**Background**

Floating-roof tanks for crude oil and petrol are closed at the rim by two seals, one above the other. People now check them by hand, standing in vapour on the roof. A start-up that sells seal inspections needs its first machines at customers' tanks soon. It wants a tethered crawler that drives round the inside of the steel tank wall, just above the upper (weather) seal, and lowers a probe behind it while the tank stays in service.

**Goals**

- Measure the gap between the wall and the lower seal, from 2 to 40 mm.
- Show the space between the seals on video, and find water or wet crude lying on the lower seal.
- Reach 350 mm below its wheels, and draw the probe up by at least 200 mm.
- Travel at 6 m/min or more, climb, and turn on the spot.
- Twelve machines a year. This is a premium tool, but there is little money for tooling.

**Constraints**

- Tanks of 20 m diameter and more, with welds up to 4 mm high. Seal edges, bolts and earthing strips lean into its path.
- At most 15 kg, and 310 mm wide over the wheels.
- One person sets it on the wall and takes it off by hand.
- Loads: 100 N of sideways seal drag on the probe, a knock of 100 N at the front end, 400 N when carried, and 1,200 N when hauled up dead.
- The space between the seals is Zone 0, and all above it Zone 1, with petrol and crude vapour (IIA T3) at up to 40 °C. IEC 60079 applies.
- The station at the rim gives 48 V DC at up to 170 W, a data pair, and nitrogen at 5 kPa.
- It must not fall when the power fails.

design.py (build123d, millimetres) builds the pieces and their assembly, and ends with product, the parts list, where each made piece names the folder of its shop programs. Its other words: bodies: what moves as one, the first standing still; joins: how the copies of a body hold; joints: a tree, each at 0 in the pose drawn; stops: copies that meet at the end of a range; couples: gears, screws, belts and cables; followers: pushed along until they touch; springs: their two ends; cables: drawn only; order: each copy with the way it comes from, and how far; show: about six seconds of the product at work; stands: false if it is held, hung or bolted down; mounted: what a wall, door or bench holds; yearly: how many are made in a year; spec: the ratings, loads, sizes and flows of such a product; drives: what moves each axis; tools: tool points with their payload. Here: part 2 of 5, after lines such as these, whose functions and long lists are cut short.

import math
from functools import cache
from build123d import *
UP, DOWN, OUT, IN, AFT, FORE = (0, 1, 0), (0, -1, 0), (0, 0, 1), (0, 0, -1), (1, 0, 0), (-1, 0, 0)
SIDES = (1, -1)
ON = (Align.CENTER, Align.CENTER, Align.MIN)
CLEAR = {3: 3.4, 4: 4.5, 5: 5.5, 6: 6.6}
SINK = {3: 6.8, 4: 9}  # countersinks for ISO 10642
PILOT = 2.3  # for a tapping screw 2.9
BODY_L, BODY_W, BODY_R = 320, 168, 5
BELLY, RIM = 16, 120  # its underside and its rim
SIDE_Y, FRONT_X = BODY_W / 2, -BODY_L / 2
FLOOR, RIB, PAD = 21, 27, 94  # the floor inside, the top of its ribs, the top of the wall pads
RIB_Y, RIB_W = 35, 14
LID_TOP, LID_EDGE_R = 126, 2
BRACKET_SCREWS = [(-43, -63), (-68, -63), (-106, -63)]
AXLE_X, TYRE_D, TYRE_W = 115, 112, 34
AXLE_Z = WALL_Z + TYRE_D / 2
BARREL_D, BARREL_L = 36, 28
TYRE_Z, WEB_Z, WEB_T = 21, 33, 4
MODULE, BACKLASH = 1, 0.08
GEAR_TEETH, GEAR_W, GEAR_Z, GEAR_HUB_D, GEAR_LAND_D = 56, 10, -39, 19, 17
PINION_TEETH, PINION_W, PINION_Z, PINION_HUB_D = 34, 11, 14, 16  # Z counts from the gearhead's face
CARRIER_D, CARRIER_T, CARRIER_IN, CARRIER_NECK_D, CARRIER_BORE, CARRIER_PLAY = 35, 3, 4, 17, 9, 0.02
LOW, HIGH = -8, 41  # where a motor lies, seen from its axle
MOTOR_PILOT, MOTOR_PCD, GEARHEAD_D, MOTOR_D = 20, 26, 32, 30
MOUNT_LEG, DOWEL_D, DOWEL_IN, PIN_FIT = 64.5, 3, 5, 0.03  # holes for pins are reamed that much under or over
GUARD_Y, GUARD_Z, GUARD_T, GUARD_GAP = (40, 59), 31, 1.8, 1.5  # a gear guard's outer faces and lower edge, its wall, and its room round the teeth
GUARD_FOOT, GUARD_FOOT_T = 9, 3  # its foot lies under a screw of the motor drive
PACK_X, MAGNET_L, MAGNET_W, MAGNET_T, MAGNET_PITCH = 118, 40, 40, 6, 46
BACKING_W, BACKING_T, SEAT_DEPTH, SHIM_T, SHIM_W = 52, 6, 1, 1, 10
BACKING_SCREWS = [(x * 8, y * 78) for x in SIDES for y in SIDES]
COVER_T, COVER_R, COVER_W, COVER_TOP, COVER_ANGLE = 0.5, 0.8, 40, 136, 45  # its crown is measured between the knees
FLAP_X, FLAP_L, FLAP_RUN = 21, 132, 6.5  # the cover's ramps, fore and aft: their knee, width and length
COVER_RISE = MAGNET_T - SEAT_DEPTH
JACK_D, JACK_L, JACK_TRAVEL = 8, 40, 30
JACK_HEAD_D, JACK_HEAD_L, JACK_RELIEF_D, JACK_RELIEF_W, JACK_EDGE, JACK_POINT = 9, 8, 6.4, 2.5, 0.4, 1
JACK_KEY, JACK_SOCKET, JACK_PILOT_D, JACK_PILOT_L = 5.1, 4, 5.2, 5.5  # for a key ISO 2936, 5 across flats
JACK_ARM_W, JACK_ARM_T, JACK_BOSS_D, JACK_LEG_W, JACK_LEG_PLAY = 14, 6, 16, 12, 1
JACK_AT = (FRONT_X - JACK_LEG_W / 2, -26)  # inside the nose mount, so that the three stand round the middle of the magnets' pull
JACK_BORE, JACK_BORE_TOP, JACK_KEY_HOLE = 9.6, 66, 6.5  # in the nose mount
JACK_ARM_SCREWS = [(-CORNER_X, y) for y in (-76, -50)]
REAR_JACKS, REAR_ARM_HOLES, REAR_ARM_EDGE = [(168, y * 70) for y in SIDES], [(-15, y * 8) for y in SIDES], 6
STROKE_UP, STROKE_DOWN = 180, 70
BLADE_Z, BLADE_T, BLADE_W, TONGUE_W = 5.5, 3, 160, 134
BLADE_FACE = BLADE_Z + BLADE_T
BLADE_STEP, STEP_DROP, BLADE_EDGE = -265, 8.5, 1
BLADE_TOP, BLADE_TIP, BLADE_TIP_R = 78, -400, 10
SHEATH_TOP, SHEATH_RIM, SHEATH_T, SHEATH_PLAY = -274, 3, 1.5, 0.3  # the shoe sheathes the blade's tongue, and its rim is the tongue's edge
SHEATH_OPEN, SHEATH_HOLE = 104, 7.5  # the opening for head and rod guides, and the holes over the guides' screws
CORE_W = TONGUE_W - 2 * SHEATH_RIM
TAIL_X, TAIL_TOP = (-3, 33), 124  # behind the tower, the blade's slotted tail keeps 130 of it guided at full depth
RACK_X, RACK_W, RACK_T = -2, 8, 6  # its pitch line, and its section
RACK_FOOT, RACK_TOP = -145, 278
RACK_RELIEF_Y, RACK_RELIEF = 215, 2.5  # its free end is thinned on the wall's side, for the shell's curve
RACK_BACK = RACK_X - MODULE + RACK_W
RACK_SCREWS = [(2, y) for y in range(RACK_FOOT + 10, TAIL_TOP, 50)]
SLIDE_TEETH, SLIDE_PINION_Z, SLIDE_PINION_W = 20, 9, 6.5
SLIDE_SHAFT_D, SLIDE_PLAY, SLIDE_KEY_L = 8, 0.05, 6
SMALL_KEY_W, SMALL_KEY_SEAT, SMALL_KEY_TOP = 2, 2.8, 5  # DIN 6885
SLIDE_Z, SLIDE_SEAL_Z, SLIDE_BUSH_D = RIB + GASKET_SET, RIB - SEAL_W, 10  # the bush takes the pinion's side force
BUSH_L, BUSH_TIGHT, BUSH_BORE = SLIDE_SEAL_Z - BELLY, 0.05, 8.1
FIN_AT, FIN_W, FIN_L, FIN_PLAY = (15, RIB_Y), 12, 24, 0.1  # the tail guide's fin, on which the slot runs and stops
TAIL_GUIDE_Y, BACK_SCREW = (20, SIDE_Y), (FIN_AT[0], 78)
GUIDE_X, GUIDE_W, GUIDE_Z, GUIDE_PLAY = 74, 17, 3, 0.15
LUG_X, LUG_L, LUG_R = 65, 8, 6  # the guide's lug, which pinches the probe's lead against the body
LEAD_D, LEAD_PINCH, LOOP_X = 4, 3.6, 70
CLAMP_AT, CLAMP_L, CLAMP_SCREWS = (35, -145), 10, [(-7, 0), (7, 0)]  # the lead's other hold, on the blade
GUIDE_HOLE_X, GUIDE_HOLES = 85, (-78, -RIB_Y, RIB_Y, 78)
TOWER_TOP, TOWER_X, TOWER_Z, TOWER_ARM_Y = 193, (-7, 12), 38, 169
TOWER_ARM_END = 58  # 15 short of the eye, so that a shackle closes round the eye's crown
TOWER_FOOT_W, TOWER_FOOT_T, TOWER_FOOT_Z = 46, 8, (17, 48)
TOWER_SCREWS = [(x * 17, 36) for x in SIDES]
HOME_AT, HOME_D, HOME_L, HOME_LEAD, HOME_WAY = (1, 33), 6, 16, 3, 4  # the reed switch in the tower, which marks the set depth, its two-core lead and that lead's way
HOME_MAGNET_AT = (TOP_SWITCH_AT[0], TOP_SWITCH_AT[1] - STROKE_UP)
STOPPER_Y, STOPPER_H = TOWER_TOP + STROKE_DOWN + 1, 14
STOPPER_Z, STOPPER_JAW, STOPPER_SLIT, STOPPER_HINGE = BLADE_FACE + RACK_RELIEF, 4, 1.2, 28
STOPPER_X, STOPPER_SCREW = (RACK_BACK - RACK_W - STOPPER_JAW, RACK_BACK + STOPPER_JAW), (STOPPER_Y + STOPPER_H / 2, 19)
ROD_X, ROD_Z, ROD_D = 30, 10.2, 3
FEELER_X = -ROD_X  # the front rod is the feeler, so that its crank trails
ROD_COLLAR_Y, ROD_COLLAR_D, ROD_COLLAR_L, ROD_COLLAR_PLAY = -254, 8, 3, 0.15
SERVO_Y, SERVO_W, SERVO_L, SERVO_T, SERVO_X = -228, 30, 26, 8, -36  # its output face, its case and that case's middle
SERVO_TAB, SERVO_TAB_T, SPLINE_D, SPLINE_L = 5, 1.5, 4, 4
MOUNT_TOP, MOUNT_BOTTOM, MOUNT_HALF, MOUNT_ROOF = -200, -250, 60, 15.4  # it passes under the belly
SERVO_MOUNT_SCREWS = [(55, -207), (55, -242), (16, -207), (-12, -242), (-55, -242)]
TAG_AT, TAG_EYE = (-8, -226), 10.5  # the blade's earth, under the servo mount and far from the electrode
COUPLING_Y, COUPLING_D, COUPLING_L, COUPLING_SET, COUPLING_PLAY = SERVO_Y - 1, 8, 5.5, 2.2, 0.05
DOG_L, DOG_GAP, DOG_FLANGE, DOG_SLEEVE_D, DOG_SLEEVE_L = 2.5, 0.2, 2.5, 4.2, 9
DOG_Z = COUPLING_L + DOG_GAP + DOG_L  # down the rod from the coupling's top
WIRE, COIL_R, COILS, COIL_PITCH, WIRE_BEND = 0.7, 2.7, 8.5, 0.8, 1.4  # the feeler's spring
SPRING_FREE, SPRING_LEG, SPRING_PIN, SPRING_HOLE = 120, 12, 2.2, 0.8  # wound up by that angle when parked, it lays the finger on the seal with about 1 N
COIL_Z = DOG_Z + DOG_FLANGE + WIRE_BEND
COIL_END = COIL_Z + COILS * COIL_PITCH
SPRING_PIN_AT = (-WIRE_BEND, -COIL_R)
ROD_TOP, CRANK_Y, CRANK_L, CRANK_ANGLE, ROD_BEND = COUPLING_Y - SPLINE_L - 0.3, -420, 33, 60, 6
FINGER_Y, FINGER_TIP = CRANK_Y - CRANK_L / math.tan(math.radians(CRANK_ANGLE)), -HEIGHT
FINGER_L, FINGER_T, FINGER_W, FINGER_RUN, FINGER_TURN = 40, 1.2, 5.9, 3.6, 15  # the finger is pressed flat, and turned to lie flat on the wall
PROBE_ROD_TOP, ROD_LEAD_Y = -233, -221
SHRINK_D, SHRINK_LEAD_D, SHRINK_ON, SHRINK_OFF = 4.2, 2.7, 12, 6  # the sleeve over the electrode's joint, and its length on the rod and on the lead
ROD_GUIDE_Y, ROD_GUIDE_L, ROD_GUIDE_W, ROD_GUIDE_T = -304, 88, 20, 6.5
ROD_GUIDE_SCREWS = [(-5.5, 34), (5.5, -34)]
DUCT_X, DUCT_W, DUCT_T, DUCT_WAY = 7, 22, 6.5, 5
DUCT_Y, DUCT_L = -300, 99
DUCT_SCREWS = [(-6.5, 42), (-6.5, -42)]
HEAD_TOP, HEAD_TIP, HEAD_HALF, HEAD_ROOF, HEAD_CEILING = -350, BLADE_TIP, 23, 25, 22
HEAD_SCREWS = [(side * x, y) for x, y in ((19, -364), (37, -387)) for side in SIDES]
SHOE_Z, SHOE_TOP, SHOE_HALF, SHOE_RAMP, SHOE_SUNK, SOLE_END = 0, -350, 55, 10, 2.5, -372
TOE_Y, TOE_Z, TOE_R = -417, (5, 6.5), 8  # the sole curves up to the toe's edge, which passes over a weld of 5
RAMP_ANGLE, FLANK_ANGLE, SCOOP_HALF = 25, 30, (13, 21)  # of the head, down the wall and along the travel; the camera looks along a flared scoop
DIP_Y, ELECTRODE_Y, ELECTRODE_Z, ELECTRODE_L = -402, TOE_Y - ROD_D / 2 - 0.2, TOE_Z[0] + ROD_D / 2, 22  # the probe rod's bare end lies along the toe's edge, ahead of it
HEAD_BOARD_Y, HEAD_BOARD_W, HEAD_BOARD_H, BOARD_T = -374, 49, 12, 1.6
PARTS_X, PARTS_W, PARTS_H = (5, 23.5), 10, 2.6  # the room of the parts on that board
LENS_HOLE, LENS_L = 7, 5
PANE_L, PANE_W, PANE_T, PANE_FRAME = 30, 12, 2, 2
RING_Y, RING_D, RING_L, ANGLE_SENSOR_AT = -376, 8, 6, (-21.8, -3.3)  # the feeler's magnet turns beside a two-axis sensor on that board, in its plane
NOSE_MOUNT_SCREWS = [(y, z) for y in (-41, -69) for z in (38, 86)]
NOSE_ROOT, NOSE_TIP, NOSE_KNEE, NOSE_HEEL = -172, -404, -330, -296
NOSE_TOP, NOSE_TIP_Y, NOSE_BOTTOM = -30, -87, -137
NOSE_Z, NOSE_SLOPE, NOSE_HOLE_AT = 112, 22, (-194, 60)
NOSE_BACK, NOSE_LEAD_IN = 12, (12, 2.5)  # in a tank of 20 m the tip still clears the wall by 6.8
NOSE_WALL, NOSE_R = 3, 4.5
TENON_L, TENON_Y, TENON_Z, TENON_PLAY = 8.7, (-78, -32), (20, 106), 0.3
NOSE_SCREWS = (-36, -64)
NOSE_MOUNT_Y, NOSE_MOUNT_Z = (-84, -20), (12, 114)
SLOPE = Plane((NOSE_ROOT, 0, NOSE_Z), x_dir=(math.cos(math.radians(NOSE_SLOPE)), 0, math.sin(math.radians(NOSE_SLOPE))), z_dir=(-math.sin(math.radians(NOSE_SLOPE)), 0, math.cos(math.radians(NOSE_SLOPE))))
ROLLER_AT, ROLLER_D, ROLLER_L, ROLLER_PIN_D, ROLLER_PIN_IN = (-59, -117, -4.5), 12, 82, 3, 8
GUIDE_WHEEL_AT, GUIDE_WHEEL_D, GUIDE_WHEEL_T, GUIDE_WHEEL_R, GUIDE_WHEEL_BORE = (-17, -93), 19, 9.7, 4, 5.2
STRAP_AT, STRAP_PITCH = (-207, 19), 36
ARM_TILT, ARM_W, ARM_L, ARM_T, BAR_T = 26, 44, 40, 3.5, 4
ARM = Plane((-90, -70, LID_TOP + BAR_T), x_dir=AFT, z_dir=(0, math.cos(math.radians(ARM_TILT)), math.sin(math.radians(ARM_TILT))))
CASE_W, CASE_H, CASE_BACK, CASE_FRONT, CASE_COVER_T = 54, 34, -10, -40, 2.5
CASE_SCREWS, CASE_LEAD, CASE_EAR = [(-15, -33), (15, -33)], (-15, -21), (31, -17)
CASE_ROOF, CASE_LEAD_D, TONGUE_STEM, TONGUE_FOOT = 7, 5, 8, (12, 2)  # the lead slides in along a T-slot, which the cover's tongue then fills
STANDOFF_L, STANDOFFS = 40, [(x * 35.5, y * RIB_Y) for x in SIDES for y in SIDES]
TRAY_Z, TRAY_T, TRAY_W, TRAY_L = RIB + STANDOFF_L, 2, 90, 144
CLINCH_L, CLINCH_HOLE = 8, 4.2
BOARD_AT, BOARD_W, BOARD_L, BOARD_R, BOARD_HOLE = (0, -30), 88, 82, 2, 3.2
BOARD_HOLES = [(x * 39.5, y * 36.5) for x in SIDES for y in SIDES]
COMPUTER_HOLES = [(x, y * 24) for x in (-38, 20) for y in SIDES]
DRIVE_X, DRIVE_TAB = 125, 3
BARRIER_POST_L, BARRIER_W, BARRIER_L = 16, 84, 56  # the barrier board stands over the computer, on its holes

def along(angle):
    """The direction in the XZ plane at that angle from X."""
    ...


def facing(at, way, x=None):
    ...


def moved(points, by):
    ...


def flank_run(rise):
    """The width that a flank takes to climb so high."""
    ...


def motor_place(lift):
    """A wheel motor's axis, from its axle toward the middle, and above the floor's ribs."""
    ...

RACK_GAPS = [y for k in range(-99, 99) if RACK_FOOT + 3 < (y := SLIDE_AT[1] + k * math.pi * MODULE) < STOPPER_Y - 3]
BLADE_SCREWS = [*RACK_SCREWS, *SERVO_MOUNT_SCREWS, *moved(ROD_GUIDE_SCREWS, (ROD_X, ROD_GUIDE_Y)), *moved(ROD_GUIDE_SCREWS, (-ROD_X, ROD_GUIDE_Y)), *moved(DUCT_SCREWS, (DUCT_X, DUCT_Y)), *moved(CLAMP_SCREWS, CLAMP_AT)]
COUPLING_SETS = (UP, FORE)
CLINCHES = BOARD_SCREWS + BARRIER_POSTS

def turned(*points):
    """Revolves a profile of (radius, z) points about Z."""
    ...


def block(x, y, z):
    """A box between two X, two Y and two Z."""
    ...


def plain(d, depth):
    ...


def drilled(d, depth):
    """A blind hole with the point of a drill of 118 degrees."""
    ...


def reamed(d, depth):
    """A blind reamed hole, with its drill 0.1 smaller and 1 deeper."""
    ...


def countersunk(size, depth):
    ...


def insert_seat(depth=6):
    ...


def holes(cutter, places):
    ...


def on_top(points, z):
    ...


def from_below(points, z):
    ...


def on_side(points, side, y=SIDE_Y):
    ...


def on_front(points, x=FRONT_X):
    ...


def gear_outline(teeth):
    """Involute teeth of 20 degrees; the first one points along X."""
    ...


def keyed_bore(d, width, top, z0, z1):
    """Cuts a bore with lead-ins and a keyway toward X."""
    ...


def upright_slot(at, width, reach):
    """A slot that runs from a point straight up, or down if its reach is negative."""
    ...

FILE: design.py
def gear_guard(lift):
    """A hood that keeps the leads out of a gear pair. The rear ones are drawn; the front ones are the same, turned round."""
    side, (inner, outer), axle = 1 if lift == HIGH else -1, GUARD_Y, (AXLE_X, AXLE_Z)
    pinion, other = ((AXLE_X - u, RIB + v) for u, v in map(motor_place, (lift, LOW + HIGH - lift)))
    with BuildPart() as guard:
        for room, y0, y1, mode in ((GUARD_GAP + GUARD_T, inner, outer, Mode.ADD), (GUARD_GAP, inner + GUARD_T, outer - GUARD_T, Mode.SUBTRACT)):
            with BuildSketch(Plane.XZ.offset(-side * y0)):
                for centre, teeth in ((axle, GEAR_TEETH), (pinion, PINION_TEETH)):
                    upright_slot(centre, MODULE * (teeth + 2) + 2 * room, -RIM)
            extrude(amount=y1 - y0, dir=(0, side, 0), mode=mode)
        split(bisect_by=Plane.XY.offset(GUARD_Z))
        for centre, width, reach, y0, y1 in ((axle, BARREL_D + 0.6, -RIM, outer - GUARD_T, outer), (pinion, PINION_HUB_D + 2 * GUARD_GAP, -RIM, outer - GUARD_T, outer),
                                             (pinion, CARRIER_D + 1, -RIM, inner, inner + GUARD_T), (other, MOTOR_D + 1, -side * RIM, inner, outer)):  # room for the cartridge, the pinion's hub, its carrier and the other motor's tail
            with BuildSketch(Plane.XZ.offset(-side * y0)):
                upright_slot(centre, width, reach)
            extrude(amount=y1 - y0, dir=(0, side, 0), mode=Mode.SUBTRACT)
        seat = RIB + DRIVE_TAB
        add(block((DRIVE_X - GUARD_FOOT / 2, DRIVE_X + GUARD_FOOT / 2), (side * (RIB_Y - GUARD_FOOT / 2), side * (inner + GUARD_T)), (seat, seat + GUARD_FOOT_T)))
        holes(plain(CLEAR[4], GUARD_FOOT_T), from_below([(DRIVE_X, side * RIB_Y)], seat))
    return guard.part


@cache
def make_low_gear_guard():
    return gear_guard(LOW)


@cache
def make_high_gear_guard():
    return gear_guard(HIGH)


# ---------------------------------------------------------------- adhesion
@cache
def make_magnet_backing():
    with BuildPart() as backing:
        with BuildSketch():
            RectangleRounded(BACKING_W, BODY_W - 2, 3)
        extrude(amount=BACKING_T)
        with BuildSketch():  # seats that keep the magnets apart
            with GridLocations(0, MAGNET_PITCH, 1, 3):
                Rectangle(BACKING_W, MAGNET_L + 0.2)
        extrude(amount=SEAT_DEPTH, mode=Mode.SUBTRACT)
        holes(plain(CLEAR[4], BACKING_T), on_top(BACKING_SCREWS, BACKING_T))
    return backing.part


@cache
def make_magnet_shim():
    with BuildPart() as shim:
        with BuildSketch():
            RectangleRounded(BACKING_W, SHIM_W, 2)
            with Locations(*{(x, 0) for x, _ in BACKING_SCREWS}):
                Circle(CLEAR[4] / 2, mode=Mode.SUBTRACT)
        extrude(amount=SHIM_T)
    return shim.part


@cache
def make_magnet_cover():
    """A brass hat that cannot strike sparks, with a ramp on each side of the magnets. Its feet lie on Z = 0, and its crown toward the wall."""
    t, slope = COVER_T, along(COVER_ANGLE)
    foot, crown = -t / 2, -COVER_RISE - t / 2
    hat = [(COVER_TOP / 2, crown), (COVER_TOP / 2 + COVER_RISE * slope.X / slope.Z, foot), (SIDE_Y, foot)]
    flap = [(FLAP_X, crown), (FLAP_X + FLAP_RUN * slope.X, crown + FLAP_RUN * slope.Z)]
    with BuildPart() as cover:
        for plane, half, width in ((Plane.YZ, hat, COVER_W), (Plane.XZ, flap, FLAP_L)):
            with BuildSketch(plane):
                with BuildLine():
                    FilletPolyline(*[(-u, z) for u, z in half[::-1]], *half, radius=COVER_R + t / 2)
                trace(line_width=t)
            extrude(amount=width / 2, both=True)
        holes(plain(CLEAR[4], t), on_top(BACKING_SCREWS, 0))
    return cover.part


def make_jack_arm():
    screws = moved(JACK_ARM_SCREWS, [-v for v in JACK_AT])
    (x, y), strip, leg = screws[0], JACK_ARM_W / 2, JACK_LEG_W / 2
    with BuildPart() as arm:
        with BuildSketch() as outline:
            Polygon((-leg, leg), (-leg, -leg), (x - strip, -leg), (x - strip, y - strip), (x + strip, y - strip), (x + strip, leg), align=None)
            inside, *corners = outline.vertices().sort_by_distance((x - strip, -leg, 0))
            fillet(corners, 5)
            fillet(outline.vertices().sort_by_distance(inside)[0], JACK_LEG_PLAY)
            Circle(JACK_D / 2, mode=Mode.SUBTRACT)
        extrude(amount=JACK_ARM_T)
        holes(plain(CLEAR[4], JACK_ARM_T), on_top(screws, JACK_ARM_T))
    return arm.part


@cache
def make_rear_jack_arm():
    (x, y), boss = REAR_ARM_HOLES[0], JACK_BOSS_D / 2
    half = [(x - REAR_ARM_EDGE, y + REAR_ARM_EDGE), (x + REAR_ARM_EDGE, y + REAR_ARM_EDGE), (boss, boss)]
    with BuildPart() as arm:
        with BuildSketch() as outline:
            Polygon(*[(u, -v) for u, v in half], *half[::-1], align=None)
            fillet(outline.vertices(), 5)
            Circle(JACK_D / 2, mode=Mode.SUBTRACT)
        extrude(amount=JACK_ARM_T)
        holes(plain(CLEAR[4], JACK_ARM_T), on_top(REAR_ARM_HOLES, JACK_ARM_T))
    return arm.part


@cache
def make_jack_screw():
    """Threaded right up to a relief under its slim head, which ends the lift."""
    r, head, neck = JACK_D / 2, JACK_HEAD_D / 2, JACK_RELIEF_D / 2
    with BuildPart() as screw:
        add(turned((0, JACK_HEAD_L), (head, JACK_HEAD_L), (head, 0), (neck, 0), (neck, -JACK_RELIEF_W), (r, -JACK_RELIEF_W), (r, -JACK_L), (0, -JACK_L)))
        chamfer(screw.faces().sort_by(Axis.Z)[-1].edges(), JACK_EDGE)
        chamfer(screw.faces().sort_by(Axis.Z)[0].edges(), JACK_POINT)
        holes(drilled(JACK_PILOT_D, JACK_PILOT_L), on_top([(0, 0)], JACK_HEAD_L))
        with BuildSketch(Plane.XY.offset(JACK_HEAD_L)):
            RegularPolygon(JACK_KEY / 2, 6, major_radius=False)
        extrude(amount=-JACK_SOCKET, mode=Mode.SUBTRACT)
    return screw.part


# ---------------------------------------------------------------- slide and probe
def blade_outline():
    wide, narrow = BLADE_W / 2, CORE_W / 2
    with BuildSketch() as outline:
        edge = [(narrow, BLADE_TIP), (narrow, BLADE_STEP - STEP_DROP), (wide, BLADE_STEP), (wide, BLADE_TOP)]
        tail = [(TAIL_X[1], BLADE_TOP), (TAIL_X[1], TAIL_TOP), (TAIL_X[0], TAIL_TOP), (TAIL_X[0], BLADE_TOP)]
        Polygon(*edge, *tail, *[(-x, y) for x, y in edge[::-1]], align=None)
        fillet(outline.vertices().filter_by(lambda v: v.Y > BLADE_TIP), 3)
        fillet(outline.vertices().group_by(Axis.Y)[0], BLADE_TIP_R)  # these lead it into the shoe
    return outline.sketch


def make_blade():
    with BuildPart() as blade:
        with BuildSketch(Plane.XY.offset(BLADE_Z)):
            add(blade_outline())
            with Locations((FIN_AT[0], FIN_AT[1] + (STROKE_DOWN - STROKE_UP) / 2)):  # the fin's slot
                SlotOverall(STROKE_UP + STROKE_DOWN + FIN_L + 2 * FIN_PLAY, FIN_W + 2 * FIN_PLAY, rotation=90, mode=Mode.SUBTRACT)
            with Locations((-52, 10), (-52, -80)):  # windows that save weight
                RectangleRounded(30, 78, 6, mode=Mode.SUBTRACT)
            with Locations((SERVO_X, SERVO_Y + SERVO_L / 2)):  # room for the servo and its coupling
                Rectangle(SERVO_W + 0.6, SERVO_L + 0.6, mode=Mode.SUBTRACT)
            with Locations((FEELER_X, SERVO_Y)):
                Rectangle(COUPLING_D + 2, SERVO_Y - MOUNT_BOTTOM, align=(Align.CENTER, Align.MAX), mode=Mode.SUBTRACT)
            with Locations((ROD_X, PROBE_ROD_TOP + (SHRINK_OFF - SHRINK_ON) / 2)):  # the electrode's joint drains here
                RectangleRounded(COUPLING_D, SHRINK_ON + SHRINK_OFF + 2, 1, mode=Mode.SUBTRACT)
            with Locations(*[(x * ROD_X, ROD_COLLAR_Y - ROD_COLLAR_L / 2) for x in SIDES]):  # the collars bear in these, and keep thrust off the servo
                RectangleRounded(ROD_COLLAR_D + 2, ROD_COLLAR_L + 2 * ROD_COLLAR_PLAY, 0.5, mode=Mode.SUBTRACT)
            with Locations((FEELER_X, RING_Y)):
                RectangleRounded(RING_D + 2, RING_L + 2, 1, mode=Mode.SUBTRACT)
        extrude(amount=BLADE_T)
        chamfer(blade.faces().sort_by(Axis.Z)[-1].outer_wire().edges(), BLADE_EDGE)
        holes(countersunk(3, BLADE_T), from_below(BLADE_SCREWS, BLADE_Z))
        holes(plain(CLEAR[3], BLADE_T), from_below(HEAD_SCREWS, BLADE_Z))
        holes(plain(3, BLADE_T), on_top([TAG_AT], BLADE_FACE))  # M3, left bare of anodising
    return blade.part


def head_wedge():
    """The shape of head and toe together. It is ramped on all four sides, so that the seal's lip, laps and bolts slide over it"""
    guides, crest = BLADE_FACE + ROD_GUIDE_T, TOE_Y + (HEAD_ROOF - TOE_Z[1]) / math.tan(math.radians(RAMP_ANGLE))
    with BuildPart() as wedge:
        with BuildSketch(Plane.YZ):
            Polygon((TOE_Y, SHOE_Z), (HEAD_TOP, SHOE_Z), (HEAD_TOP, guides), (HEAD_TOP - flank_run(HEAD_ROOF - guides), HEAD_ROOF), (crest, HEAD_ROOF), (TOE_Y, TOE_Z[1]), align=None)
        extrude(amount=SHOE_HALF, both=True)
        with BuildSketch(Plane.XZ):
            foot = HEAD_HALF + flank_run(HEAD_ROOF - SHOE_Z)
            Polygon((-foot, SHOE_Z), (foot, SHOE_Z), (HEAD_HALF, HEAD_ROOF), (-HEAD_HALF, HEAD_ROOF), align=None)
        extrude(amount=-TOE_Y, mode=Mode.INTERSECT)
        with BuildSketch(Plane.XZ.offset(PANE_T + PANE_FRAME - PANE_Y)):  # the camera's scoop
            Polygon((-SCOOP_HALF[0], BLADE_FACE), (SCOOP_HALF[0], BLADE_FACE), (SCOOP_HALF[1], HEAD_ROOF), (-SCOOP_HALF[1], HEAD_ROOF), align=None)
        extrude(amount=PANE_Y - TOE_Y, mode=Mode.SUBTRACT)
    return wedge.part


def tongue_sheath():
    """It covers the tongue's back, edges and corners, and its face beside head and rod guides, so that no aluminium strikes steel between the seals"""
    back, slot = BLADE_Z - SHEATH_T, BLADE_T + SHEATH_PLAY
    with BuildPart() as sheath:
        with BuildSketch(Plane.XY.offset(back)) as outline:
            with Locations((0, SHEATH_TOP)):
                Rectangle(TONGUE_W, SHEATH_TOP - BLADE_TIP + SHEATH_RIM, align=(Align.CENTER, Align.MAX))
            fillet(outline.vertices().group_by(Axis.Y)[0], BLADE_TIP_R + SHEATH_RIM)  # no corner to catch the seal's fabric
        extrude(amount=slot + 2 * SHEATH_T)
        for side in (0, -1):  # its rim is ramped for welds behind, and for the seal's lip in front
            face = sheath.faces().sort_by(Axis.Z)[side]
            chamfer(face.edges().sort_by(Axis.Y)[:-1], flank_run(SHEATH_T), SHEATH_T, reference=face)
        with BuildSketch(Plane.XY.offset(BLADE_Z)):
            add(blade_outline())
            offset(amount=SHEATH_PLAY)
        extrude(amount=slot, mode=Mode.SUBTRACT)
        add(block((-SHEATH_OPEN / 2, SHEATH_OPEN / 2), (TOE_Y, SHEATH_TOP), (BLADE_Z, HEAD_ROOF)), mode=Mode.SUBTRACT)
        chamfer(sheath.edges().group_by(Axis.Z)[-1].filter_by(Axis.Y).sort_by(Axis.X)[1:-1], 0.5)
        holes(plain(SHEATH_HOLE, SHEATH_T), from_below([(x, y) for x, y in BLADE_SCREWS if y < SHEATH_TOP], back))
    return sheath.part

def make_blade_shoe():
    """Antistatic, and earthed by the blade. The weather seal presses it onto the wall, and it keeps aluminium off the steel. Its toe follows the feeler under that seal's lip, and stays far above the gap that is measured"""
    land, heel, room = BLADE_Z - SHEATH_T, BLADE_TIP - SHEATH_PLAY, ROD_D / 2 + 0.5
    with BuildPart() as shoe:
        add(head_wedge())
        split(bisect_by=Plane.XZ.offset(-heel))  # the toe
        add(block((-SHOE_HALF, SHOE_HALF), (heel, SHOE_TOP), (SHOE_Z, BLADE_Z)))  # the sole
        with BuildSketch(Plane.YZ):  # it rides over welds like a ski, down the wall and up
            with BuildLine():
                Polyline((SOLE_END, SHOE_Z), (SHOE_TOP - SHOE_RAMP, SHOE_Z), (SHOE_TOP, land), (SHOE_TOP, HEAD_ROOF), (TOE_Y, HEAD_ROOF), (TOE_Y, TOE_Z[0]))
                TangentArc((SOLE_END, SHOE_Z), (TOE_Y, TOE_Z[0]), tangent=(-1, 0))
            make_face()
        extrude(amount=SHOE_HALF, both=True, mode=Mode.INTERSECT)
        with BuildSketch(Plane.XZ):  # and along the travel
            side = [(SHOE_HALF - SHOE_RAMP, SHOE_Z), (SHOE_HALF, land), (SHOE_HALF, HEAD_ROOF)]
            Polygon(*side, *[(-x, z) for x, z in side[::-1]], align=None)
        extrude(amount=-TOE_Y, mode=Mode.INTERSECT)
        with BuildSketch(Plane.XY.offset(SHOE_Z)):
            with Locations((0, SHOE_TOP)):
                RectangleRounded(2 * SHOE_HALF, 2 * (SHOE_TOP - TOE_Y), TOE_R)
        extrude(amount=HEAD_ROOF, mode=Mode.INTERSECT)
        add(tongue_sheath())
        add(block((FEELER_X - room, FEELER_X + room), (TOE_Y, heel), (ROD_Z - room, HEAD_ROOF)), mode=Mode.SUBTRACT)  # the feeler's groove
        add(block((ROD_X - room, ROD_X + room), (TOE_Y, heel), (ELECTRODE_Z - 0.5, HEAD_ROOF)), mode=Mode.SUBTRACT)  # the probe rod's, which opens into a notch round its bend
        with BuildSketch():
            bend = ROD_BEND + room
            Polygon((ROD_X + room, TOE_Y), (ROD_X + room, TOE_Y + bend), (ROD_X - room, TOE_Y + bend), (ROD_X - bend, TOE_Y), align=None)
        extrude(amount=HEAD_ROOF, mode=Mode.SUBTRACT)
        holes(plain(SINK[3], SHOE_SUNK), from_below(HEAD_SCREWS, SHOE_Z))
        holes(countersunk(3, BLADE_Z - SHOE_Z), from_below(HEAD_SCREWS, SHOE_Z + SHOE_SUNK))
    return shoe.part


def make_tail_guide():
    """Its fin takes the seal's drag off the pinion, and its flank backs the rack at the mesh"""
    (x0, x1), (y0, y1), face = (RACK_BACK + GUIDE_PLAY, FIN_AT[0] + FIN_W / 2), TAIL_GUIDE_Y, BLADE_FACE + GUIDE_PLAY
    with BuildPart() as guide:
        with BuildSketch(Plane.XY.offset(face)):
            with Locations(((x0 + x1) / 2, (y0 + y1) / 2)):
                RectangleRounded(x1 - x0, y1 - y0, 2)
        extrude(amount=BELLY - face)
        with BuildSketch(Plane.XY.offset(GUIDE_Z)):
            with Locations(FIN_AT):
                SlotOverall(FIN_L, FIN_W, rotation=90)
        extrude(amount=face - GUIDE_Z)
        chamfer(guide.edges().group_by(Axis.Z)[0], 0.5)
        holes(countersunk(4, BELLY - GUIDE_Z), from_below([FIN_AT], GUIDE_Z) + from_below([BACK_SCREW], face))
    return guide.part


@cache
def make_blade_guide():
    """The rear one; the front one is the same piece turned round."""
    with BuildPart() as guide:
        with BuildSketch(Plane.XY.offset(GUIDE_Z)) as outline:
            back, lug = GUIDE_X + GUIDE_W, LUG_L - SIDE_Y
            Polygon((LUG_X, -SIDE_Y), (back, -SIDE_Y), (back, SIDE_Y), (GUIDE_X, SIDE_Y), (GUIDE_X, lug), (LUG_X, lug), align=None)
            fillet(outline.vertices().sort_by_distance((GUIDE_X, lug, 0))[0], LUG_R)
        extrude(amount=BELLY - GUIDE_Z)
        add(block((LUG_X, GUIDE_X), (-SIDE_Y, 0), (GUIDE_Z, BLADE_FACE + GUIDE_PLAY)), mode=Mode.SUBTRACT)
        add(block((LOOP_X - LEAD_D / 2, LOOP_X + LEAD_D / 2), (-SIDE_Y, 0), (BELLY - LEAD_PINCH, BELLY)), mode=Mode.SUBTRACT)
        add(block((GUIDE_X, BLADE_W / 2 + GUIDE_PLAY), (-SIDE_Y, SIDE_Y), (BLADE_Z - GUIDE_PLAY, BLADE_FACE + GUIDE_PLAY)), mode=Mode.SUBTRACT)
        holes(countersunk(4, BELLY - GUIDE_Z), from_below([(GUIDE_HOLE_X, y) for y in GUIDE_HOLES], GUIDE_Z))
    return guide.part


def make_rack():
    slope = math.tan(math.radians(20))
    tip, root, half = RACK_X - MODULE, RACK_X + 1.25 * MODULE, (math.pi * MODULE / 2 + BACKLASH) / 2
    with BuildPart() as rack:
        with BuildSketch(Plane.XY.offset(BLADE_FACE)):
            teeth = [(x, y + side * (half + (RACK_X - x) * slope)) for y in RACK_GAPS[::-1] for x, side in ((tip, 1), (root, 1), (root, -1), (tip, -1))]
            Polygon((tip, RACK_FOOT), (RACK_BACK, RACK_FOOT), (RACK_BACK, RACK_TOP), (tip, RACK_TOP), *teeth, align=None)
        extrude(amount=RACK_T)
        add(block((tip, RACK_BACK), (RACK_RELIEF_Y, RACK_TOP), (BLADE_FACE, BLADE_FACE + RACK_RELIEF)), mode=Mode.SUBTRACT)
        holes(plain(3, RACK_T), from_below(RACK_SCREWS, BLADE_FACE))
    return rack.part


def make_slide_pinion():
    with BuildPart() as pinion:
        extrude(gear_outline(SLIDE_TEETH), amount=SLIDE_PINION_W, dir=OUT)
        keyed_bore(SLIDE_SHAFT_D + SLIDE_PLAY, SMALL_KEY_W, SMALL_KEY_TOP, 0, SLIDE_PINION_W)
    return pinion.part


def make_slide_bush():
    with BuildPart() as bush:
        with BuildSketch():
            Circle((SLIDE_BUSH_D + BUSH_TIGHT) / 2)
            Circle(BUSH_BORE / 2, mode=Mode.SUBTRACT)
        extrude(amount=BUSH_L)
        chamfer(bush.faces().sort_by(Axis.Z)[-1].edges(), 0.3)
    return bush.part


def make_tower():
    back = BLADE_FACE + RACK_T + 0.3
    with BuildPart() as tower:
        with BuildSketch(Plane.XZ.offset(-SIDE_Y)):
            with Locations((0, sum(TOWER_FOOT_Z) / 2)):
                RectangleRounded(TOWER_FOOT_W, TOWER_FOOT_Z[1] - TOWER_FOOT_Z[0], 3)
        extrude(amount=-TOWER_FOOT_T)
        add(block(TOWER_X, (SIDE_Y, TOWER_TOP), (back, TOWER_Z)))
        add(block((RACK_BACK + 0.25, TOWER_X[1]), (SIDE_Y, TOWER_TOP), (BLADE_FACE + 0.7, back)))  # lip behind the rack
        with BuildSketch(Plane.YZ.offset(TOWER_X[0])):  # the arm that keeps the tether off the rack
            Polygon((TOWER_ARM_Y - 10, TOWER_Z), (TOWER_TOP, TOWER_Z), (TOWER_TOP - 3, TOWER_ARM_END), (TOWER_ARM_Y - 10, TOWER_ARM_END), align=None)
        extrude(amount=-2 * TOWER_X[0])
        add(block((TOWER_X[0], TOWER_X[0] + 3), (SIDE_Y + 14, TOWER_ARM_Y - 10), (back + 5, TOWER_Z - 4)), mode=Mode.SUBTRACT)  # two sunk panels, with a rib between them
        add(block((TOWER_X[0], TOWER_X[0] + 3), (TOWER_ARM_Y - 7, TOWER_ARM_Y - 1), (TOWER_Z - 9, TOWER_ARM_END - 3)), mode=Mode.SUBTRACT)
        holes(plain(CLEAR[4], TOWER_FOOT_T), on_side(TOWER_SCREWS, 1, SIDE_Y + TOWER_FOOT_T))
        holes(plain(8, TOWER_FOOT_T / 2), on_side(TOWER_SCREWS, 1, SIDE_Y + TOWER_FOOT_T))
        holes(plain(HOME_D + 0.2, HOME_L), on_side([HOME_AT], 1, TOWER_TOP))
        holes(plain(HOME_WAY, TOWER_TOP - SIDE_Y), on_side([HOME_AT], 1, TOWER_TOP))
    return tower.part


def make_stopper():
    """A slit fork that grips the rack's edges, and leaves the wall's side free. Its magnet trips the tower's switch at the depth that is set for each tank."""
    span, top = (STOPPER_Y, STOPPER_Y + STOPPER_H), BLADE_FACE + RACK_T
    with BuildPart() as stopper:
        add(block(STOPPER_X, span, (STOPPER_Z, TOWER_Z)))
        chamfer(stopper.edges().filter_by(Axis.Y), 2.5)
        add(block((RACK_BACK - RACK_W, RACK_BACK), span, (STOPPER_Z, top)), mode=Mode.SUBTRACT)
        add(block((RACK_BACK - STOPPER_SLIT, RACK_BACK), span, (top, STOPPER_HINGE)), mode=Mode.SUBTRACT)
        holes(plain(CLEAR[3], STOPPER_X[1] - STOPPER_X[0]), on_front([STOPPER_SCREW], STOPPER_X[0]))
        holes(insert_seat(), on_front([STOPPER_SCREW], STOPPER_X[0]))
        holes(plain(6.2, 3), on_side([HOME_AT], -1, -STOPPER_Y))  # the magnet's pocket
    return stopper.part


def rod_way(x, y0, y1, width):
    """A groove along Y, open toward the blade, whose round floor fits a rod or cable."""
    with BuildPart() as way:
        with BuildSketch(Plane.XZ.offset(-y0)):
            with Locations((x, ROD_Z - 3)):
                SlotCenterToCenter(6, width, rotation=90)
        extrude(amount=y0 - y1)
    return way.part


def make_servo_mount():
    with BuildPart() as mount:
        add(block((-MOUNT_HALF, MOUNT_HALF), (MOUNT_BOTTOM, MOUNT_TOP), (BLADE_FACE, MOUNT_ROOF)))
        chamfer(mount.edges().group_by(Axis.Z)[-1], 0.5)
        half, leg = SERVO_W / 2 + 0.2, COUPLING_Y - COIL_END
        add(block((SERVO_X - half, SERVO_X + half), (SERVO_Y - 0.2, SERVO_Y + SERVO_L + 0.2), (BLADE_FACE, ROD_Z + SERVO_T / 2)), mode=Mode.SUBTRACT)
        add(block((SERVO_X - half - SERVO_TAB, SERVO_X + half + SERVO_TAB), (SERVO_Y + 7.8, SERVO_Y + 18.2), (BLADE_FACE, BLADE_FACE + SERVO_TAB_T)), mode=Mode.SUBTRACT)  # it clamps the servo's tabs
        add(block((DUCT_X, SERVO_X), (SERVO_Y + 20, SERVO_Y + SERVO_L), (BLADE_FACE, BLADE_FACE + 4)), mode=Mode.SUBTRACT)  # the servo's lead
        add(block((DUCT_X, ROD_X + ROD_D), (PROBE_ROD_TOP + SHRINK_OFF, ROD_LEAD_Y + 1.5), (BLADE_FACE, BLADE_FACE + 3)), mode=Mode.SUBTRACT)  # the probe rod's lead
        add(block((DUCT_X, TAG_AT[0] - 3.5), (TAG_AT[1] - 3.5, TAG_AT[1] + 3.5), (BLADE_FACE, BLADE_FACE + 3)), mode=Mode.SUBTRACT)  # the earth tag
        add(rod_way(FEELER_X, SERVO_Y, MOUNT_BOTTOM + 1, COUPLING_D + 0.6), mode=Mode.SUBTRACT)
        add(rod_way(FEELER_X, SERVO_Y, MOUNT_BOTTOM, ROD_D + 0.4), mode=Mode.SUBTRACT)
        add(block((FEELER_X - SPRING_LEG - 1, FEELER_X), (leg - WIRE, leg + WIRE), (BLADE_FACE, ROD_Z + COIL_R + WIRE / 2)), mode=Mode.SUBTRACT)  # the spring's leg bears in this slit
        add(rod_way(ROD_X, PROBE_ROD_TOP + SHRINK_OFF + 1, PROBE_ROD_TOP - SHRINK_ON - 1, 2 * ROD_D), mode=Mode.SUBTRACT)  # room round the electrode's sleeve
        add(rod_way(ROD_X, PROBE_ROD_TOP, MOUNT_BOTTOM, ROD_D + 0.2), mode=Mode.SUBTRACT)
        holes(plain(6.2, 3), on_top([HOME_MAGNET_AT], MOUNT_ROOF))
        add(block((DUCT_X - DUCT_WAY / 2, DUCT_X + DUCT_WAY / 2), (MOUNT_BOTTOM, MOUNT_TOP), (BLADE_FACE, BLADE_FACE + DUCT_WAY)), mode=Mode.SUBTRACT)
        holes(insert_seat(5.6), from_below(SERVO_MOUNT_SCREWS, BLADE_FACE))
    return mount.part


@cache
def make_rod_guide():
    """The rear one; the front one is the same piece turned round. Its outer flank carries on the head's, under the seal's lip."""
    half, top, edge, ease = ROD_GUIDE_W / 2, BLADE_FACE + ROD_GUIDE_T, 0.5, 1.5
    foot = half + flank_run(ROD_GUIDE_T - edge)
    with BuildPart() as guide:
        with BuildSketch(Plane.XZ):
            Polygon((-half, BLADE_FACE), (foot, BLADE_FACE), (foot, BLADE_FACE + edge), (half, top), (ease - half, top), (-half, top - ease), align=None)
        extrude(amount=ROD_GUIDE_L / 2, both=True)
        add(rod_way(0, -ROD_GUIDE_L / 2, ROD_GUIDE_L / 2, ROD_D + 0.4), mode=Mode.SUBTRACT)
        with BuildSketch(Plane.XY.offset(BLADE_FACE)):  # windows that let sludge out
            with GridLocations(0, 26, 1, 3):
                RectangleRounded(ROD_D + 0.4, 14, 1)
        extrude(amount=ROD_GUIDE_T, mode=Mode.SUBTRACT)
        holes(insert_seat(5.4), from_below(ROD_GUIDE_SCREWS, BLADE_FACE))
    return guide.part


def make_cable_duct():
    with BuildPart() as duct:
        add(block((-DUCT_W / 2, DUCT_W / 2), (-DUCT_L / 2, DUCT_L / 2), (BLADE_FACE, BLADE_FACE + DUCT_T)))
        chamfer(duct.edges().group_by(Axis.Z)[-1].filter_by(Axis.Y), 1.5)
        add(block((-DUCT_WAY / 2, DUCT_WAY / 2), (-DUCT_L / 2, DUCT_L / 2), (BLADE_FACE, BLADE_FACE + DUCT_WAY)), mode=Mode.SUBTRACT)
        holes(insert_seat(5.4), from_below(DUCT_SCREWS, BLADE_FACE))
    return duct.part


def make_lead_clamp():
    with BuildPart() as clamp:
        add(block((-DUCT_W / 2, DUCT_W / 2), (-CLAMP_L / 2, CLAMP_L / 2), (BLADE_FACE, BLADE_FACE + DUCT_T)))
        chamfer(clamp.edges().group_by(Axis.Z)[-1], 1)
        add(block((-LEAD_D / 2, LEAD_D / 2), (-CLAMP_L / 2, CLAMP_L / 2), (BLADE_FACE, BLADE_FACE + LEAD_PINCH)), mode=Mode.SUBTRACT)
        holes(insert_seat(5.4), from_below(CLAMP_SCREWS, BLADE_FACE))
    return clamp.part


HEAD = facing((0, HEAD_BOARD_Y, BLADE_FACE + HEAD_BOARD_H / 2), DOWN, AFT)  # the probe board's back
PANE_Y = HEAD_BOARD_Y - LENS_L


def head_room():
    """The room behind the window, open toward the blade."""
    slot, back = HEAD_BOARD_W / 2 + 0.2, HEAD_BOARD_Y + 4
    with BuildPart() as room:
        add(block((1.2 - slot, slot - 1.2), (PANE_Y, back), (BLADE_FACE, HEAD_CEILING)))
        add(block((-PANE_L / 2 - 0.2, PANE_L / 2 + 0.2), (PANE_Y - PANE_T, PANE_Y), (BLADE_FACE, BLADE_FACE + PANE_W + 0.2)))  # the pane's seat
        add(block((-slot, slot), (HEAD_BOARD_Y - BOARD_T - 0.2, HEAD_BOARD_Y + 0.1), (BLADE_FACE, BLADE_FACE + HEAD_BOARD_H + 0.2)))  # the board's slot
        add(block((-5, DUCT_X + DUCT_WAY), (back, HEAD_BOARD_Y + 13), (BLADE_FACE, BLADE_FACE + 11)))  # the camera's pocket
        add(block((DUCT_X - DUCT_WAY / 2 - 1, DUCT_X + DUCT_WAY / 2 + 1), (back, HEAD_TOP), (BLADE_FACE, BLADE_FACE + DUCT_WAY)))  # the lead's way in
    return room.part


def make_sensor_housing():
    """The rods' ends run in its flanks. Its cheeks keep the seal's lip off the window, which lies sunk between them"""
    with BuildPart() as housing:
        add(head_wedge())
        add(block((-SHOE_HALF, SHOE_HALF), (HEAD_TIP, HEAD_TOP), (BLADE_FACE, HEAD_ROOF)), mode=Mode.INTERSECT)
        for side in SIDES:
            add(rod_way(side * ROD_X, HEAD_TIP, HEAD_TOP, ROD_D + 0.4), mode=Mode.SUBTRACT)
        add(rod_way(FEELER_X, RING_Y - RING_L / 2 - 1, RING_Y + RING_L / 2 + 1, RING_D + 0.8), mode=Mode.SUBTRACT)
        add(head_room(), mode=Mode.SUBTRACT)
        with BuildSketch(Plane(HEAD).offset(LENS_L + PANE_T)):
            RectangleRounded(PANE_L - 2 * PANE_FRAME, PANE_W - 2 * PANE_FRAME, 1)
        extrude(amount=PANE_FRAME, mode=Mode.SUBTRACT)
        holes(insert_seat(5.4), from_below(HEAD_SCREWS, BLADE_FACE))
    return housing.part


def make_potting():
    """Clear resin fills the head round pane, board, camera and lead, so that neither vapour nor liquid reaches copper"""
    with BuildPart() as resin:
        add(head_room())
        with Locations(HEAD):
            add([make_probe_board(), make_probe_camera(), Pos(0, 0, LENS_L) * make_sensor_window()], mode=Mode.SUBTRACT)
            for side in SIDES:
                add(block((side * PARTS_X[0], side * PARTS_X[1]), (-PARTS_W / 2, PARTS_W / 2), (BOARD_T, BOARD_T + PARTS_H)), mode=Mode.SUBTRACT)
        holes(plain(LEAD_D, HEAD_TOP - HEAD_BOARD_Y), on_side([(DUCT_X, BLADE_FACE + DUCT_WAY / 2)], 1, HEAD_TOP))
    return resin.part


def make_probe_board():
    with BuildPart() as board:
        with BuildSketch():
            Rectangle(HEAD_BOARD_W, HEAD_BOARD_H)
            Circle(LENS_HOLE / 2, mode=Mode.SUBTRACT)
        extrude(amount=BOARD_T)
    return board.part


def dog(z, turn):
    """A quarter of the coupling's round, as long as a dog."""
    with BuildPart() as quarter:
        with BuildSketch(Plane.XY.offset(z)):
            Circle(COUPLING_D / 2)
            Rectangle(COUPLING_D, COUPLING_D, rotation=turn, align=Align.MIN, mode=Mode.INTERSECT)
        extrude(amount=DOG_L)
    return quarter.part


def make_feeler_coupling():
    """The rod turns freely in its bore. Its dog can only draw the finger back toward the wall."""
    r = COUPLING_D / 2
    with BuildPart() as coupling:
        add([turned((0, 0), (r - 0.3, 0), (r, 0.3), (r, COUPLING_L), (0, COUPLING_L)), dog(COUPLING_L, 90)])
        holes(plain(SPLINE_D + COUPLING_PLAY, SPLINE_L), from_below([(0, 0)], 0))
        holes(plain(ROD_D + 2 * COUPLING_PLAY, COUPLING_L + DOG_L), from_below([(0, 0)], 0))
        holes(plain(2, r), [facing(Vector(side) * r + (0, 0, COUPLING_SET), side) for side in COUPLING_SETS])  # two set screws bite between the spline's teeth
    return coupling.part


def make_feeler_dog():
    """Soldered onto the rod. The spring runs on its sleeve, and is hooked into its flange."""
    flange = DOG_Z + DOG_FLANGE
    with BuildPart() as hub:
        add([dog(DOG_Z - DOG_L, 0), tube(COUPLING_D, 0, DOG_Z, flange), tube(DOG_SLEEVE_D, 0, flange, flange + DOG_SLEEVE_L)])
        holes(plain(ROD_D + COUPLING_PLAY, DOG_L + DOG_FLANGE + DOG_SLEEVE_L), from_below([(0, 0)], DOG_Z - DOG_L))
        holes(plain(SPRING_HOLE, DOG_FLANGE), on_top([SPRING_PIN_AT], flange))
    return hub.part


def make_feeler_spring():
    with BuildPart() as spring:
        with BuildLine(Plane.XZ.offset(COIL_R)):  # the hook
            FilletPolyline((-WIRE_BEND, COIL_Z - WIRE_BEND - SPRING_PIN), (-WIRE_BEND, COIL_Z), (0.1, COIL_Z), radius=WIRE_BEND)
        with BuildSketch(Plane.XY.offset(COIL_Z - WIRE_BEND - SPRING_PIN)):
            with Locations(SPRING_PIN_AT):
                Circle(WIRE / 2)
        sweep()
        add(tube(2 * COIL_R + WIRE + 0.04, 2 * COIL_R - WIRE - 0.04, COIL_Z - WIRE / 2 - 0.02, COIL_END + WIRE / 2 + 0.02))
        with Locations(facing((0, COIL_R, COIL_END), FORE)):  # the leg
            Cylinder(WIRE / 2, SPRING_LEG, align=ON)
    return spring.part


def make_feeler_rod():
    """Only its flat finger goes into the gap, where it reads the same at any depth, and swings from the wall to the seal. It runs along Z from its upper end."""
    flat, r = ROD_TOP - FINGER_TIP - FINGER_L, ROD_D / 2
    with BuildPart() as rod:
        with BuildLine(Plane.XZ):
            FilletPolyline((0, 0), (0, ROD_TOP - CRANK_Y), (CRANK_L, ROD_TOP - FINGER_Y), (CRANK_L, flat - FINGER_RUN), radius=ROD_BEND)
        with BuildSketch():
            Circle(r)
        sweep()
        finger = Plane((CRANK_L, 0, flat)).rotated((0, 0, FINGER_TURN))
        with BuildSketch(finger.offset(-FINGER_RUN)):
            Circle(r)
        with BuildSketch(finger) as blade:
            with Locations((0, FINGER_T / 2 - r)):
                SlotOverall(FINGER_W, FINGER_T)
        loft()
        extrude(blade.sketch, amount=FINGER_L, dir=OUT)
        chamfer(rod.edges().group_by(Axis.Z)[0] + rod.edges().group_by(Axis.Z)[-1], 0.4)
    return rod.part


def make_probe_rod():
    """The electrode, varnished but for its ends. The slide lowers it onto the primary seal, where it finds water or wet crude by its resistance to the earthed tank; petrol and diesel don't conduct, and are left to the camera."""
    dip, end = ROD_Z - ELECTRODE_Z, PROBE_ROD_TOP - ELECTRODE_Y
    with BuildPart() as rod:
        with BuildLine():
            FilletPolyline((0, 0, 0), (0, 0, PROBE_ROD_TOP - DIP_Y), (dip, 0, end), (dip, -ELECTRODE_L, end), radius=ROD_BEND)
        with BuildSketch():
            Circle(ROD_D / 2)
        sweep()
        chamfer(rod.faces().filter_by(GeomType.PLANE).edges(), 0.5)
    return rod.part


@cache
def make_rod_collar():
    with BuildPart() as collar:
        with BuildSketch():
            Circle(ROD_COLLAR_D / 2)
            Circle((ROD_D + COUPLING_PLAY) / 2, mode=Mode.SUBTRACT)
        extrude(amount=ROD_COLLAR_L)
    return collar.part


# ---------------------------------------------------------------- nose
def nose_shape(inset):
    """The plough's wedge, run on past its root; with an inset, the room inside it."""
    lean = (NOSE_HEEL - NOSE_KNEE) / (NOSE_TIP_Y - NOSE_BOTTOM)
    shift = inset * (math.hypot(1, lean) - lean)
    with BuildPart() as wedge:
        with BuildSketch() as outline:
            Polygon((NOSE_ROOT + 20, NOSE_TOP - inset), (NOSE_TIP + inset, NOSE_TOP - inset), (NOSE_TIP + inset, NOSE_TIP_Y + inset), (NOSE_KNEE + shift, NOSE_TIP_Y + inset), (NOSE_HEEL + shift, NOSE_BOTTOM + inset), (NOSE_ROOT + 20, NOSE_BOTTOM + inset), align=None)
            fillet(outline.vertices().filter_by(lambda v: v.X < NOSE_ROOT), 6 - inset)
        extrude(amount=2 * NOSE_Z)
        split(bisect_by=SLOPE.offset(-inset), keep=Keep.BOTTOM)
        if not inset:
            fillet([e for e in wedge.faces().sort_by(Axis.Z)[-1].edges() if e.center().X < NOSE_ROOT], NOSE_R)
    return wedge.part


def make_nose():
    room, (roller_s, roller_y, roller_n) = nose_shape(NOSE_WALL), ROLLER_AT
    with BuildPart() as nose:
        add(nose_shape(0))
        with BuildPart(mode=Mode.SUBTRACT):  # the hollow, less its ribs and bosses
            add(room)
            add(block((NOSE_KNEE, NOSE_ROOT), (NOSE_TIP_Y + 1, NOSE_TIP_Y + NOSE_WALL), (0, NOSE_Z)), mode=Mode.SUBTRACT)
            add(block((NOSE_ROOT - NOSE_WALL, NOSE_ROOT), (NOSE_TIP_Y + 1, NOSE_TOP), (0, NOSE_Z)), mode=Mode.SUBTRACT)
            for x in (-245, -315):
                add(block((x - 1, x + 1), (NOSE_TIP_Y + 1, NOSE_TOP), (0, NOSE_Z)), mode=Mode.SUBTRACT)
            holes(plain(8, 9), on_side([(STRAP_AT[0] + x * STRAP_PITCH / 2, STRAP_AT[1]) for x in SIDES], 1, NOSE_TOP))
            holes(plain(15, 11), [SLOPE.location * Pos(*GUIDE_WHEEL_AT)])
        with BuildSketch(SLOPE.offset(-1)):  # a frame under the skin, from the root to the roller's far end
            with Locations((0, roller_y)):
                Rectangle(ROLLER_L / 2 + 3.5 - roller_s, ROLLER_D + 12, align=(Align.MAX, Align.CENTER))
        extrude(amount=-9)
        with BuildSketch(SLOPE):  # the roller's window
            with Locations((roller_s, roller_y)):
                RectangleRounded(ROLLER_L + 18, ROLLER_D + 2, 2)
        extrude(amount=-11, mode=Mode.SUBTRACT)
        with BuildSketch(SLOPE.offset(-1)):  # and its lugs
            with Locations((roller_s, roller_y)), GridLocations(ROLLER_L + 4, 0, 2, 1):
                Rectangle(3, ROLLER_D + 6)
        extrude(amount=-9)
        holes(plain(ROLLER_PIN_D + 0.3, ROLLER_L / 2 + 5 - roller_s), [SLOPE.location * facing((0, roller_y, roller_n), AFT)])
        holes(turned((0, 0), (2.5, 0), (2.5, -6), (2.2, -6), (2.2, -9), (0, -9)), [SLOPE.location * Pos(*GUIDE_WHEEL_AT)])  # insert M4
        holes(plain(PILOT, 9), on_side([(STRAP_AT[0] + x * STRAP_PITCH / 2, STRAP_AT[1]) for x in SIDES], 1, NOSE_TOP))
        split(bisect_by=Plane.YZ.offset(NOSE_ROOT), keep=Keep.BOTTOM)
        holes(plain(4, NOSE_WALL), on_side([NOSE_HOLE_AT], 1, NOSE_TOP))
        split(bisect_by=Plane.XY.offset(NOSE_BACK))
        split(bisect_by=Plane((NOSE_TIP + NOSE_LEAD_IN[0], 0, NOSE_BACK), z_dir=(NOSE_LEAD_IN[1], 0, NOSE_LEAD_IN[0])))  # a lead-in for spatter and high welds
        holes(plain(TYRE_D + 6, TYRE_W + 6), on_side([(-AXLE_X, AXLE_Z)], -1, SIDE_Y + TYRE_Z + TYRE_W + 3))  # room for the tyre
        add(block((NOSE_ROOT, NOSE_ROOT + TENON_L), TENON_Y, TENON_Z))
        chamfer(nose.faces().sort_by(Axis.X)[-1].edges(), 0.8)
        add(block((NOSE_ROOT, NOSE_ROOT + TENON_L), (TENON_Y[0] + 4, TENON_Y[1] - 4), (TENON_Z[0] + 8, TENON_Z[1] - 8)), mode=Mode.SUBTRACT)
        screws = [(NOSE_ROOT + TENON_L / 2, y) for y in NOSE_SCREWS]
        holes(insert_seat(), on_top(screws, TENON_Z[1]) + from_below(screws, TENON_Z[0]))
    return nose.part


def make_nose_mount():
    screws = [(NOSE_ROOT + TENON_L / 2, y) for y in NOSE_SCREWS]
    with BuildPart() as mount:
        add(block((NOSE_ROOT, FRONT_X), NOSE_MOUNT_Y, NOSE_MOUNT_Z))
        fillet(mount.edges().filter_by(Axis.X), 2)
        add(block((NOSE_ROOT, NOSE_ROOT + TENON_L + TENON_PLAY), *[(a - TENON_PLAY, b + TENON_PLAY) for a, b in (TENON_Y, TENON_Z)]), mode=Mode.SUBTRACT)
        holes(plain(CLEAR[4], 4), on_front(NOSE_MOUNT_SCREWS, FRONT_X - 4))
        holes(plain(CLEAR[3], NOSE_MOUNT_Z[1] - NOSE_MOUNT_Z[0]), on_top(screws, NOSE_MOUNT_Z[1]))
        add(block((NOSE_ROOT, FRONT_X), (JACK_AT[1] - JACK_LEG_W / 2 - JACK_LEG_PLAY, NOSE_MOUNT_Y[1]), (NOSE_MOUNT_Z[0], BELLY + JACK_LEG_PLAY)), mode=Mode.SUBTRACT)  # room for the front jack's arm, screw and key
        holes(plain(JACK_BORE, JACK_BORE_TOP - BELLY), from_below([JACK_AT], BELLY))
        holes(plain(JACK_KEY_HOLE, NOSE_MOUNT_Z[1] - JACK_BORE_TOP), on_top([JACK_AT], NOSE_MOUNT_Z[1]))
    return mount.part


def make_nose_roller():
    with BuildPart() as roller:
        Cylinder(ROLLER_D / 2, ROLLER_L)
        chamfer(roller.edges().filter_by(GeomType.CIRCLE), 0.8)
        holes(reamed(ROLLER_PIN_D - PIN_FIT, ROLLER_PIN_IN), on_top([(0, 0)], ROLLER_L / 2) + from_below([(0, 0)], -ROLLER_L / 2))
    return roller.part


def make_guide_wheel():
    r, bore = GUIDE_WHEEL_D / 2, GUIDE_WHEEL_BORE / 2
    with BuildPart() as wheel:
        add(turned((bore, 0), (r, 0), (r, GUIDE_WHEEL_T), (bore, GUIDE_WHEEL_T)))
        fillet(wheel.faces().sort_by(Axis.Z)[-1].outer_wire().edges(), GUIDE_WHEEL_R)
    return wheel.part

# ---------------------------------------------------------------- seal camera; the case lies in the frame of the bracket's arm
def make_camera_bracket():
    x, y, _ = ARM.origin
    with BuildPart() as bracket:
        with BuildSketch(ARM):
            with Locations((0, (2 - ARM_L) / 2)):
                RectangleRounded(ARM_W, ARM_L + 2, 1.5)
        extrude(amount=-ARM_T)
        with BuildSketch(Plane.YZ.offset(x - 7)):  # gusset
            end = ARM.from_local_coords((0, -26, -1))
            Polygon((y, LID_TOP + 1), (y + 15, LID_TOP + 1), (y + 15, LID_TOP + BAR_T), (end.Y, end.Z), align=None)
        extrude(amount=3)
        add(block((x - ARM_W / 2, BRACKET_SCREWS[0][0] + 6), (y - 1, y + 15), (LID_TOP, LID_TOP + BAR_T)))
        split(bisect_by=Plane.XY.offset(LID_TOP))
        with Locations(ARM.location * Pos(*CASE_LEAD)):  # a spout for the camera's lead
            Cone(5.5, 4, 8, align=ON)
        holes(plain(CASE_LEAD_D, 8 + ARM_T), [ARM.location * Pos(*CASE_LEAD, 8)])
        holes(plain(CLEAR[3], ARM_T), [ARM.location * place for place in on_top(CASE_SCREWS, 0)])
        holes(plain(CLEAR[3], BAR_T), on_top(BRACKET_SCREWS, LID_TOP + BAR_T))
    return bracket.part


def case_outline():
    with BuildSketch() as outline:
        with Locations((0, -ARM_T - CASE_H / 2)):
            RectangleRounded(CASE_W, CASE_H, 1.5)
        with Locations((0, CASE_EAR[1])):
            RectangleRounded(2 * CASE_EAR[0] + 8, 8, 2)
    return outline.sketch


CASE_ROOM = ((-20.2, 20.2), (CASE_FRONT, CASE_BACK - 2.5), (-ARM_T - CASE_H + 2.5, -ARM_T - CASE_ROOF))
TONGUE_L = CASE_LEAD[1] - CASE_LEAD_D / 2 - CASE_FRONT


def tongue_outline(play):
    """The T of the cover's tongue, whose foot the bracket's screw draws up against the case's roof."""
    with BuildSketch() as outline:
        with Locations((CASE_LEAD[0], -ARM_T - CASE_ROOF)):
            Rectangle(TONGUE_STEM + 2 * play, CASE_ROOF, align=(Align.CENTER, Align.MIN))
            Rectangle(TONGUE_FOOT[0] + 2 * play, TONGUE_FOOT[1], align=(Align.CENTER, Align.MIN))
    return outline.sketch


def make_camera_case():
    with BuildPart() as case:
        extrude(Plane.XZ.offset(-CASE_BACK) * case_outline(), amount=CASE_BACK - CASE_FRONT, dir=DOWN)
        add(block(*CASE_ROOM), mode=Mode.SUBTRACT)
        holes(plain(16, 2.5), from_below([(0, (CASE_FRONT + CASE_BACK) / 2 - 1)], -ARM_T - CASE_H))  # the lens looks out here
        extrude(Plane.XZ.offset(-CASE_FRONT) * tongue_outline(0.2), amount=TONGUE_L + 0.2, dir=UP, mode=Mode.SUBTRACT)
        with BuildSketch(Plane.XY.offset(-ARM_T)):
            upright_slot(CASE_LEAD, CASE_LEAD_D, -CASE_LEAD_D)
        extrude(amount=-CASE_ROOF, mode=Mode.SUBTRACT)
        holes(insert_seat(), on_top(CASE_SCREWS[1:], -ARM_T))
        holes(plain(PILOT, 9), on_side([(x * CASE_EAR[0], CASE_EAR[1]) for x in SIDES], -1, -CASE_FRONT))
    return case.part


def make_camera_cover():
    with BuildPart() as cover:
        with BuildSketch():
            add(case_outline())
            with Locations(*[(x * CASE_EAR[0], CASE_EAR[1]) for x in SIDES]):
                Circle(1.6, mode=Mode.SUBTRACT)
        extrude(amount=CASE_COVER_T)
        extrude(tongue_outline(0), amount=TONGUE_L, dir=IN)
        holes(insert_seat(), on_side([(CASE_SCREWS[0][0], CASE_FRONT - CASE_SCREWS[0][1])], 1, -ARM_T))
    return cover.part


# ---------------------------------------------------------------- electronics
def make_tray():
    with BuildPart() as tray:
        with BuildSketch():
            RectangleRounded(TRAY_W, TRAY_L, 4)
            with Locations(*STANDOFFS):
                Circle(CLEAR[3] / 2, mode=Mode.SUBTRACT)
            with Locations(*CLINCHES):
                Circle(CLINCH_HOLE / 2, mode=Mode.SUBTRACT)
            with Locations((-10, -45), (-10, -12), (-10, 43)):  # the purge gas sweeps through
                RectangleRounded(34, 22, 5, mode=Mode.SUBTRACT)
        extrude(amount=TRAY_T)
    return tray.part


def make_main_board():
    with BuildPart() as board:
        with BuildSketch():
            RectangleRounded(BOARD_W, BOARD_L, BOARD_R)
            with Locations(*BOARD_HOLES):
                Circle(BOARD_HOLE / 2, mode=Mode.SUBTRACT)
        extrude(amount=BOARD_T)
    return board.part


def make_barrier_board():
    """Every lead that leaves the purged box starts here, behind a barrier of its own: Ex ia for the probe, Ex ib for the others. Its four posts earth it."""
    with BuildPart() as board:
        with BuildSketch():
            RectangleRounded(BARRIER_W, BARRIER_L, BOARD_R)
            with Locations(*COMPUTER_HOLES):
                Circle(BOARD_HOLE / 2, mode=Mode.SUBTRACT)
        extrude(amount=BOARD_T)
    return board.part


# ---------------------------------------------------------------- standard parts
def tube(outer, inner, z0, z1):
    return turned((inner / 2, z0), (outer / 2, z0), (outer / 2, z1), (inner / 2, z1))


def hexagon(flats, z0, z1):
    with BuildPart() as prism:
        with BuildSketch(Plane.XY.offset(z0)):
            RegularPolygon(flats / 2, 6, major_radius=False, rotation=30)
        extrude(amount=z1 - z0)
    return prism.part


def shank(d, length, top=0):
    return [(d / 2, top), (d / 2, 0.12 * d - length), (0.38 * d, -length), (0, -length)]
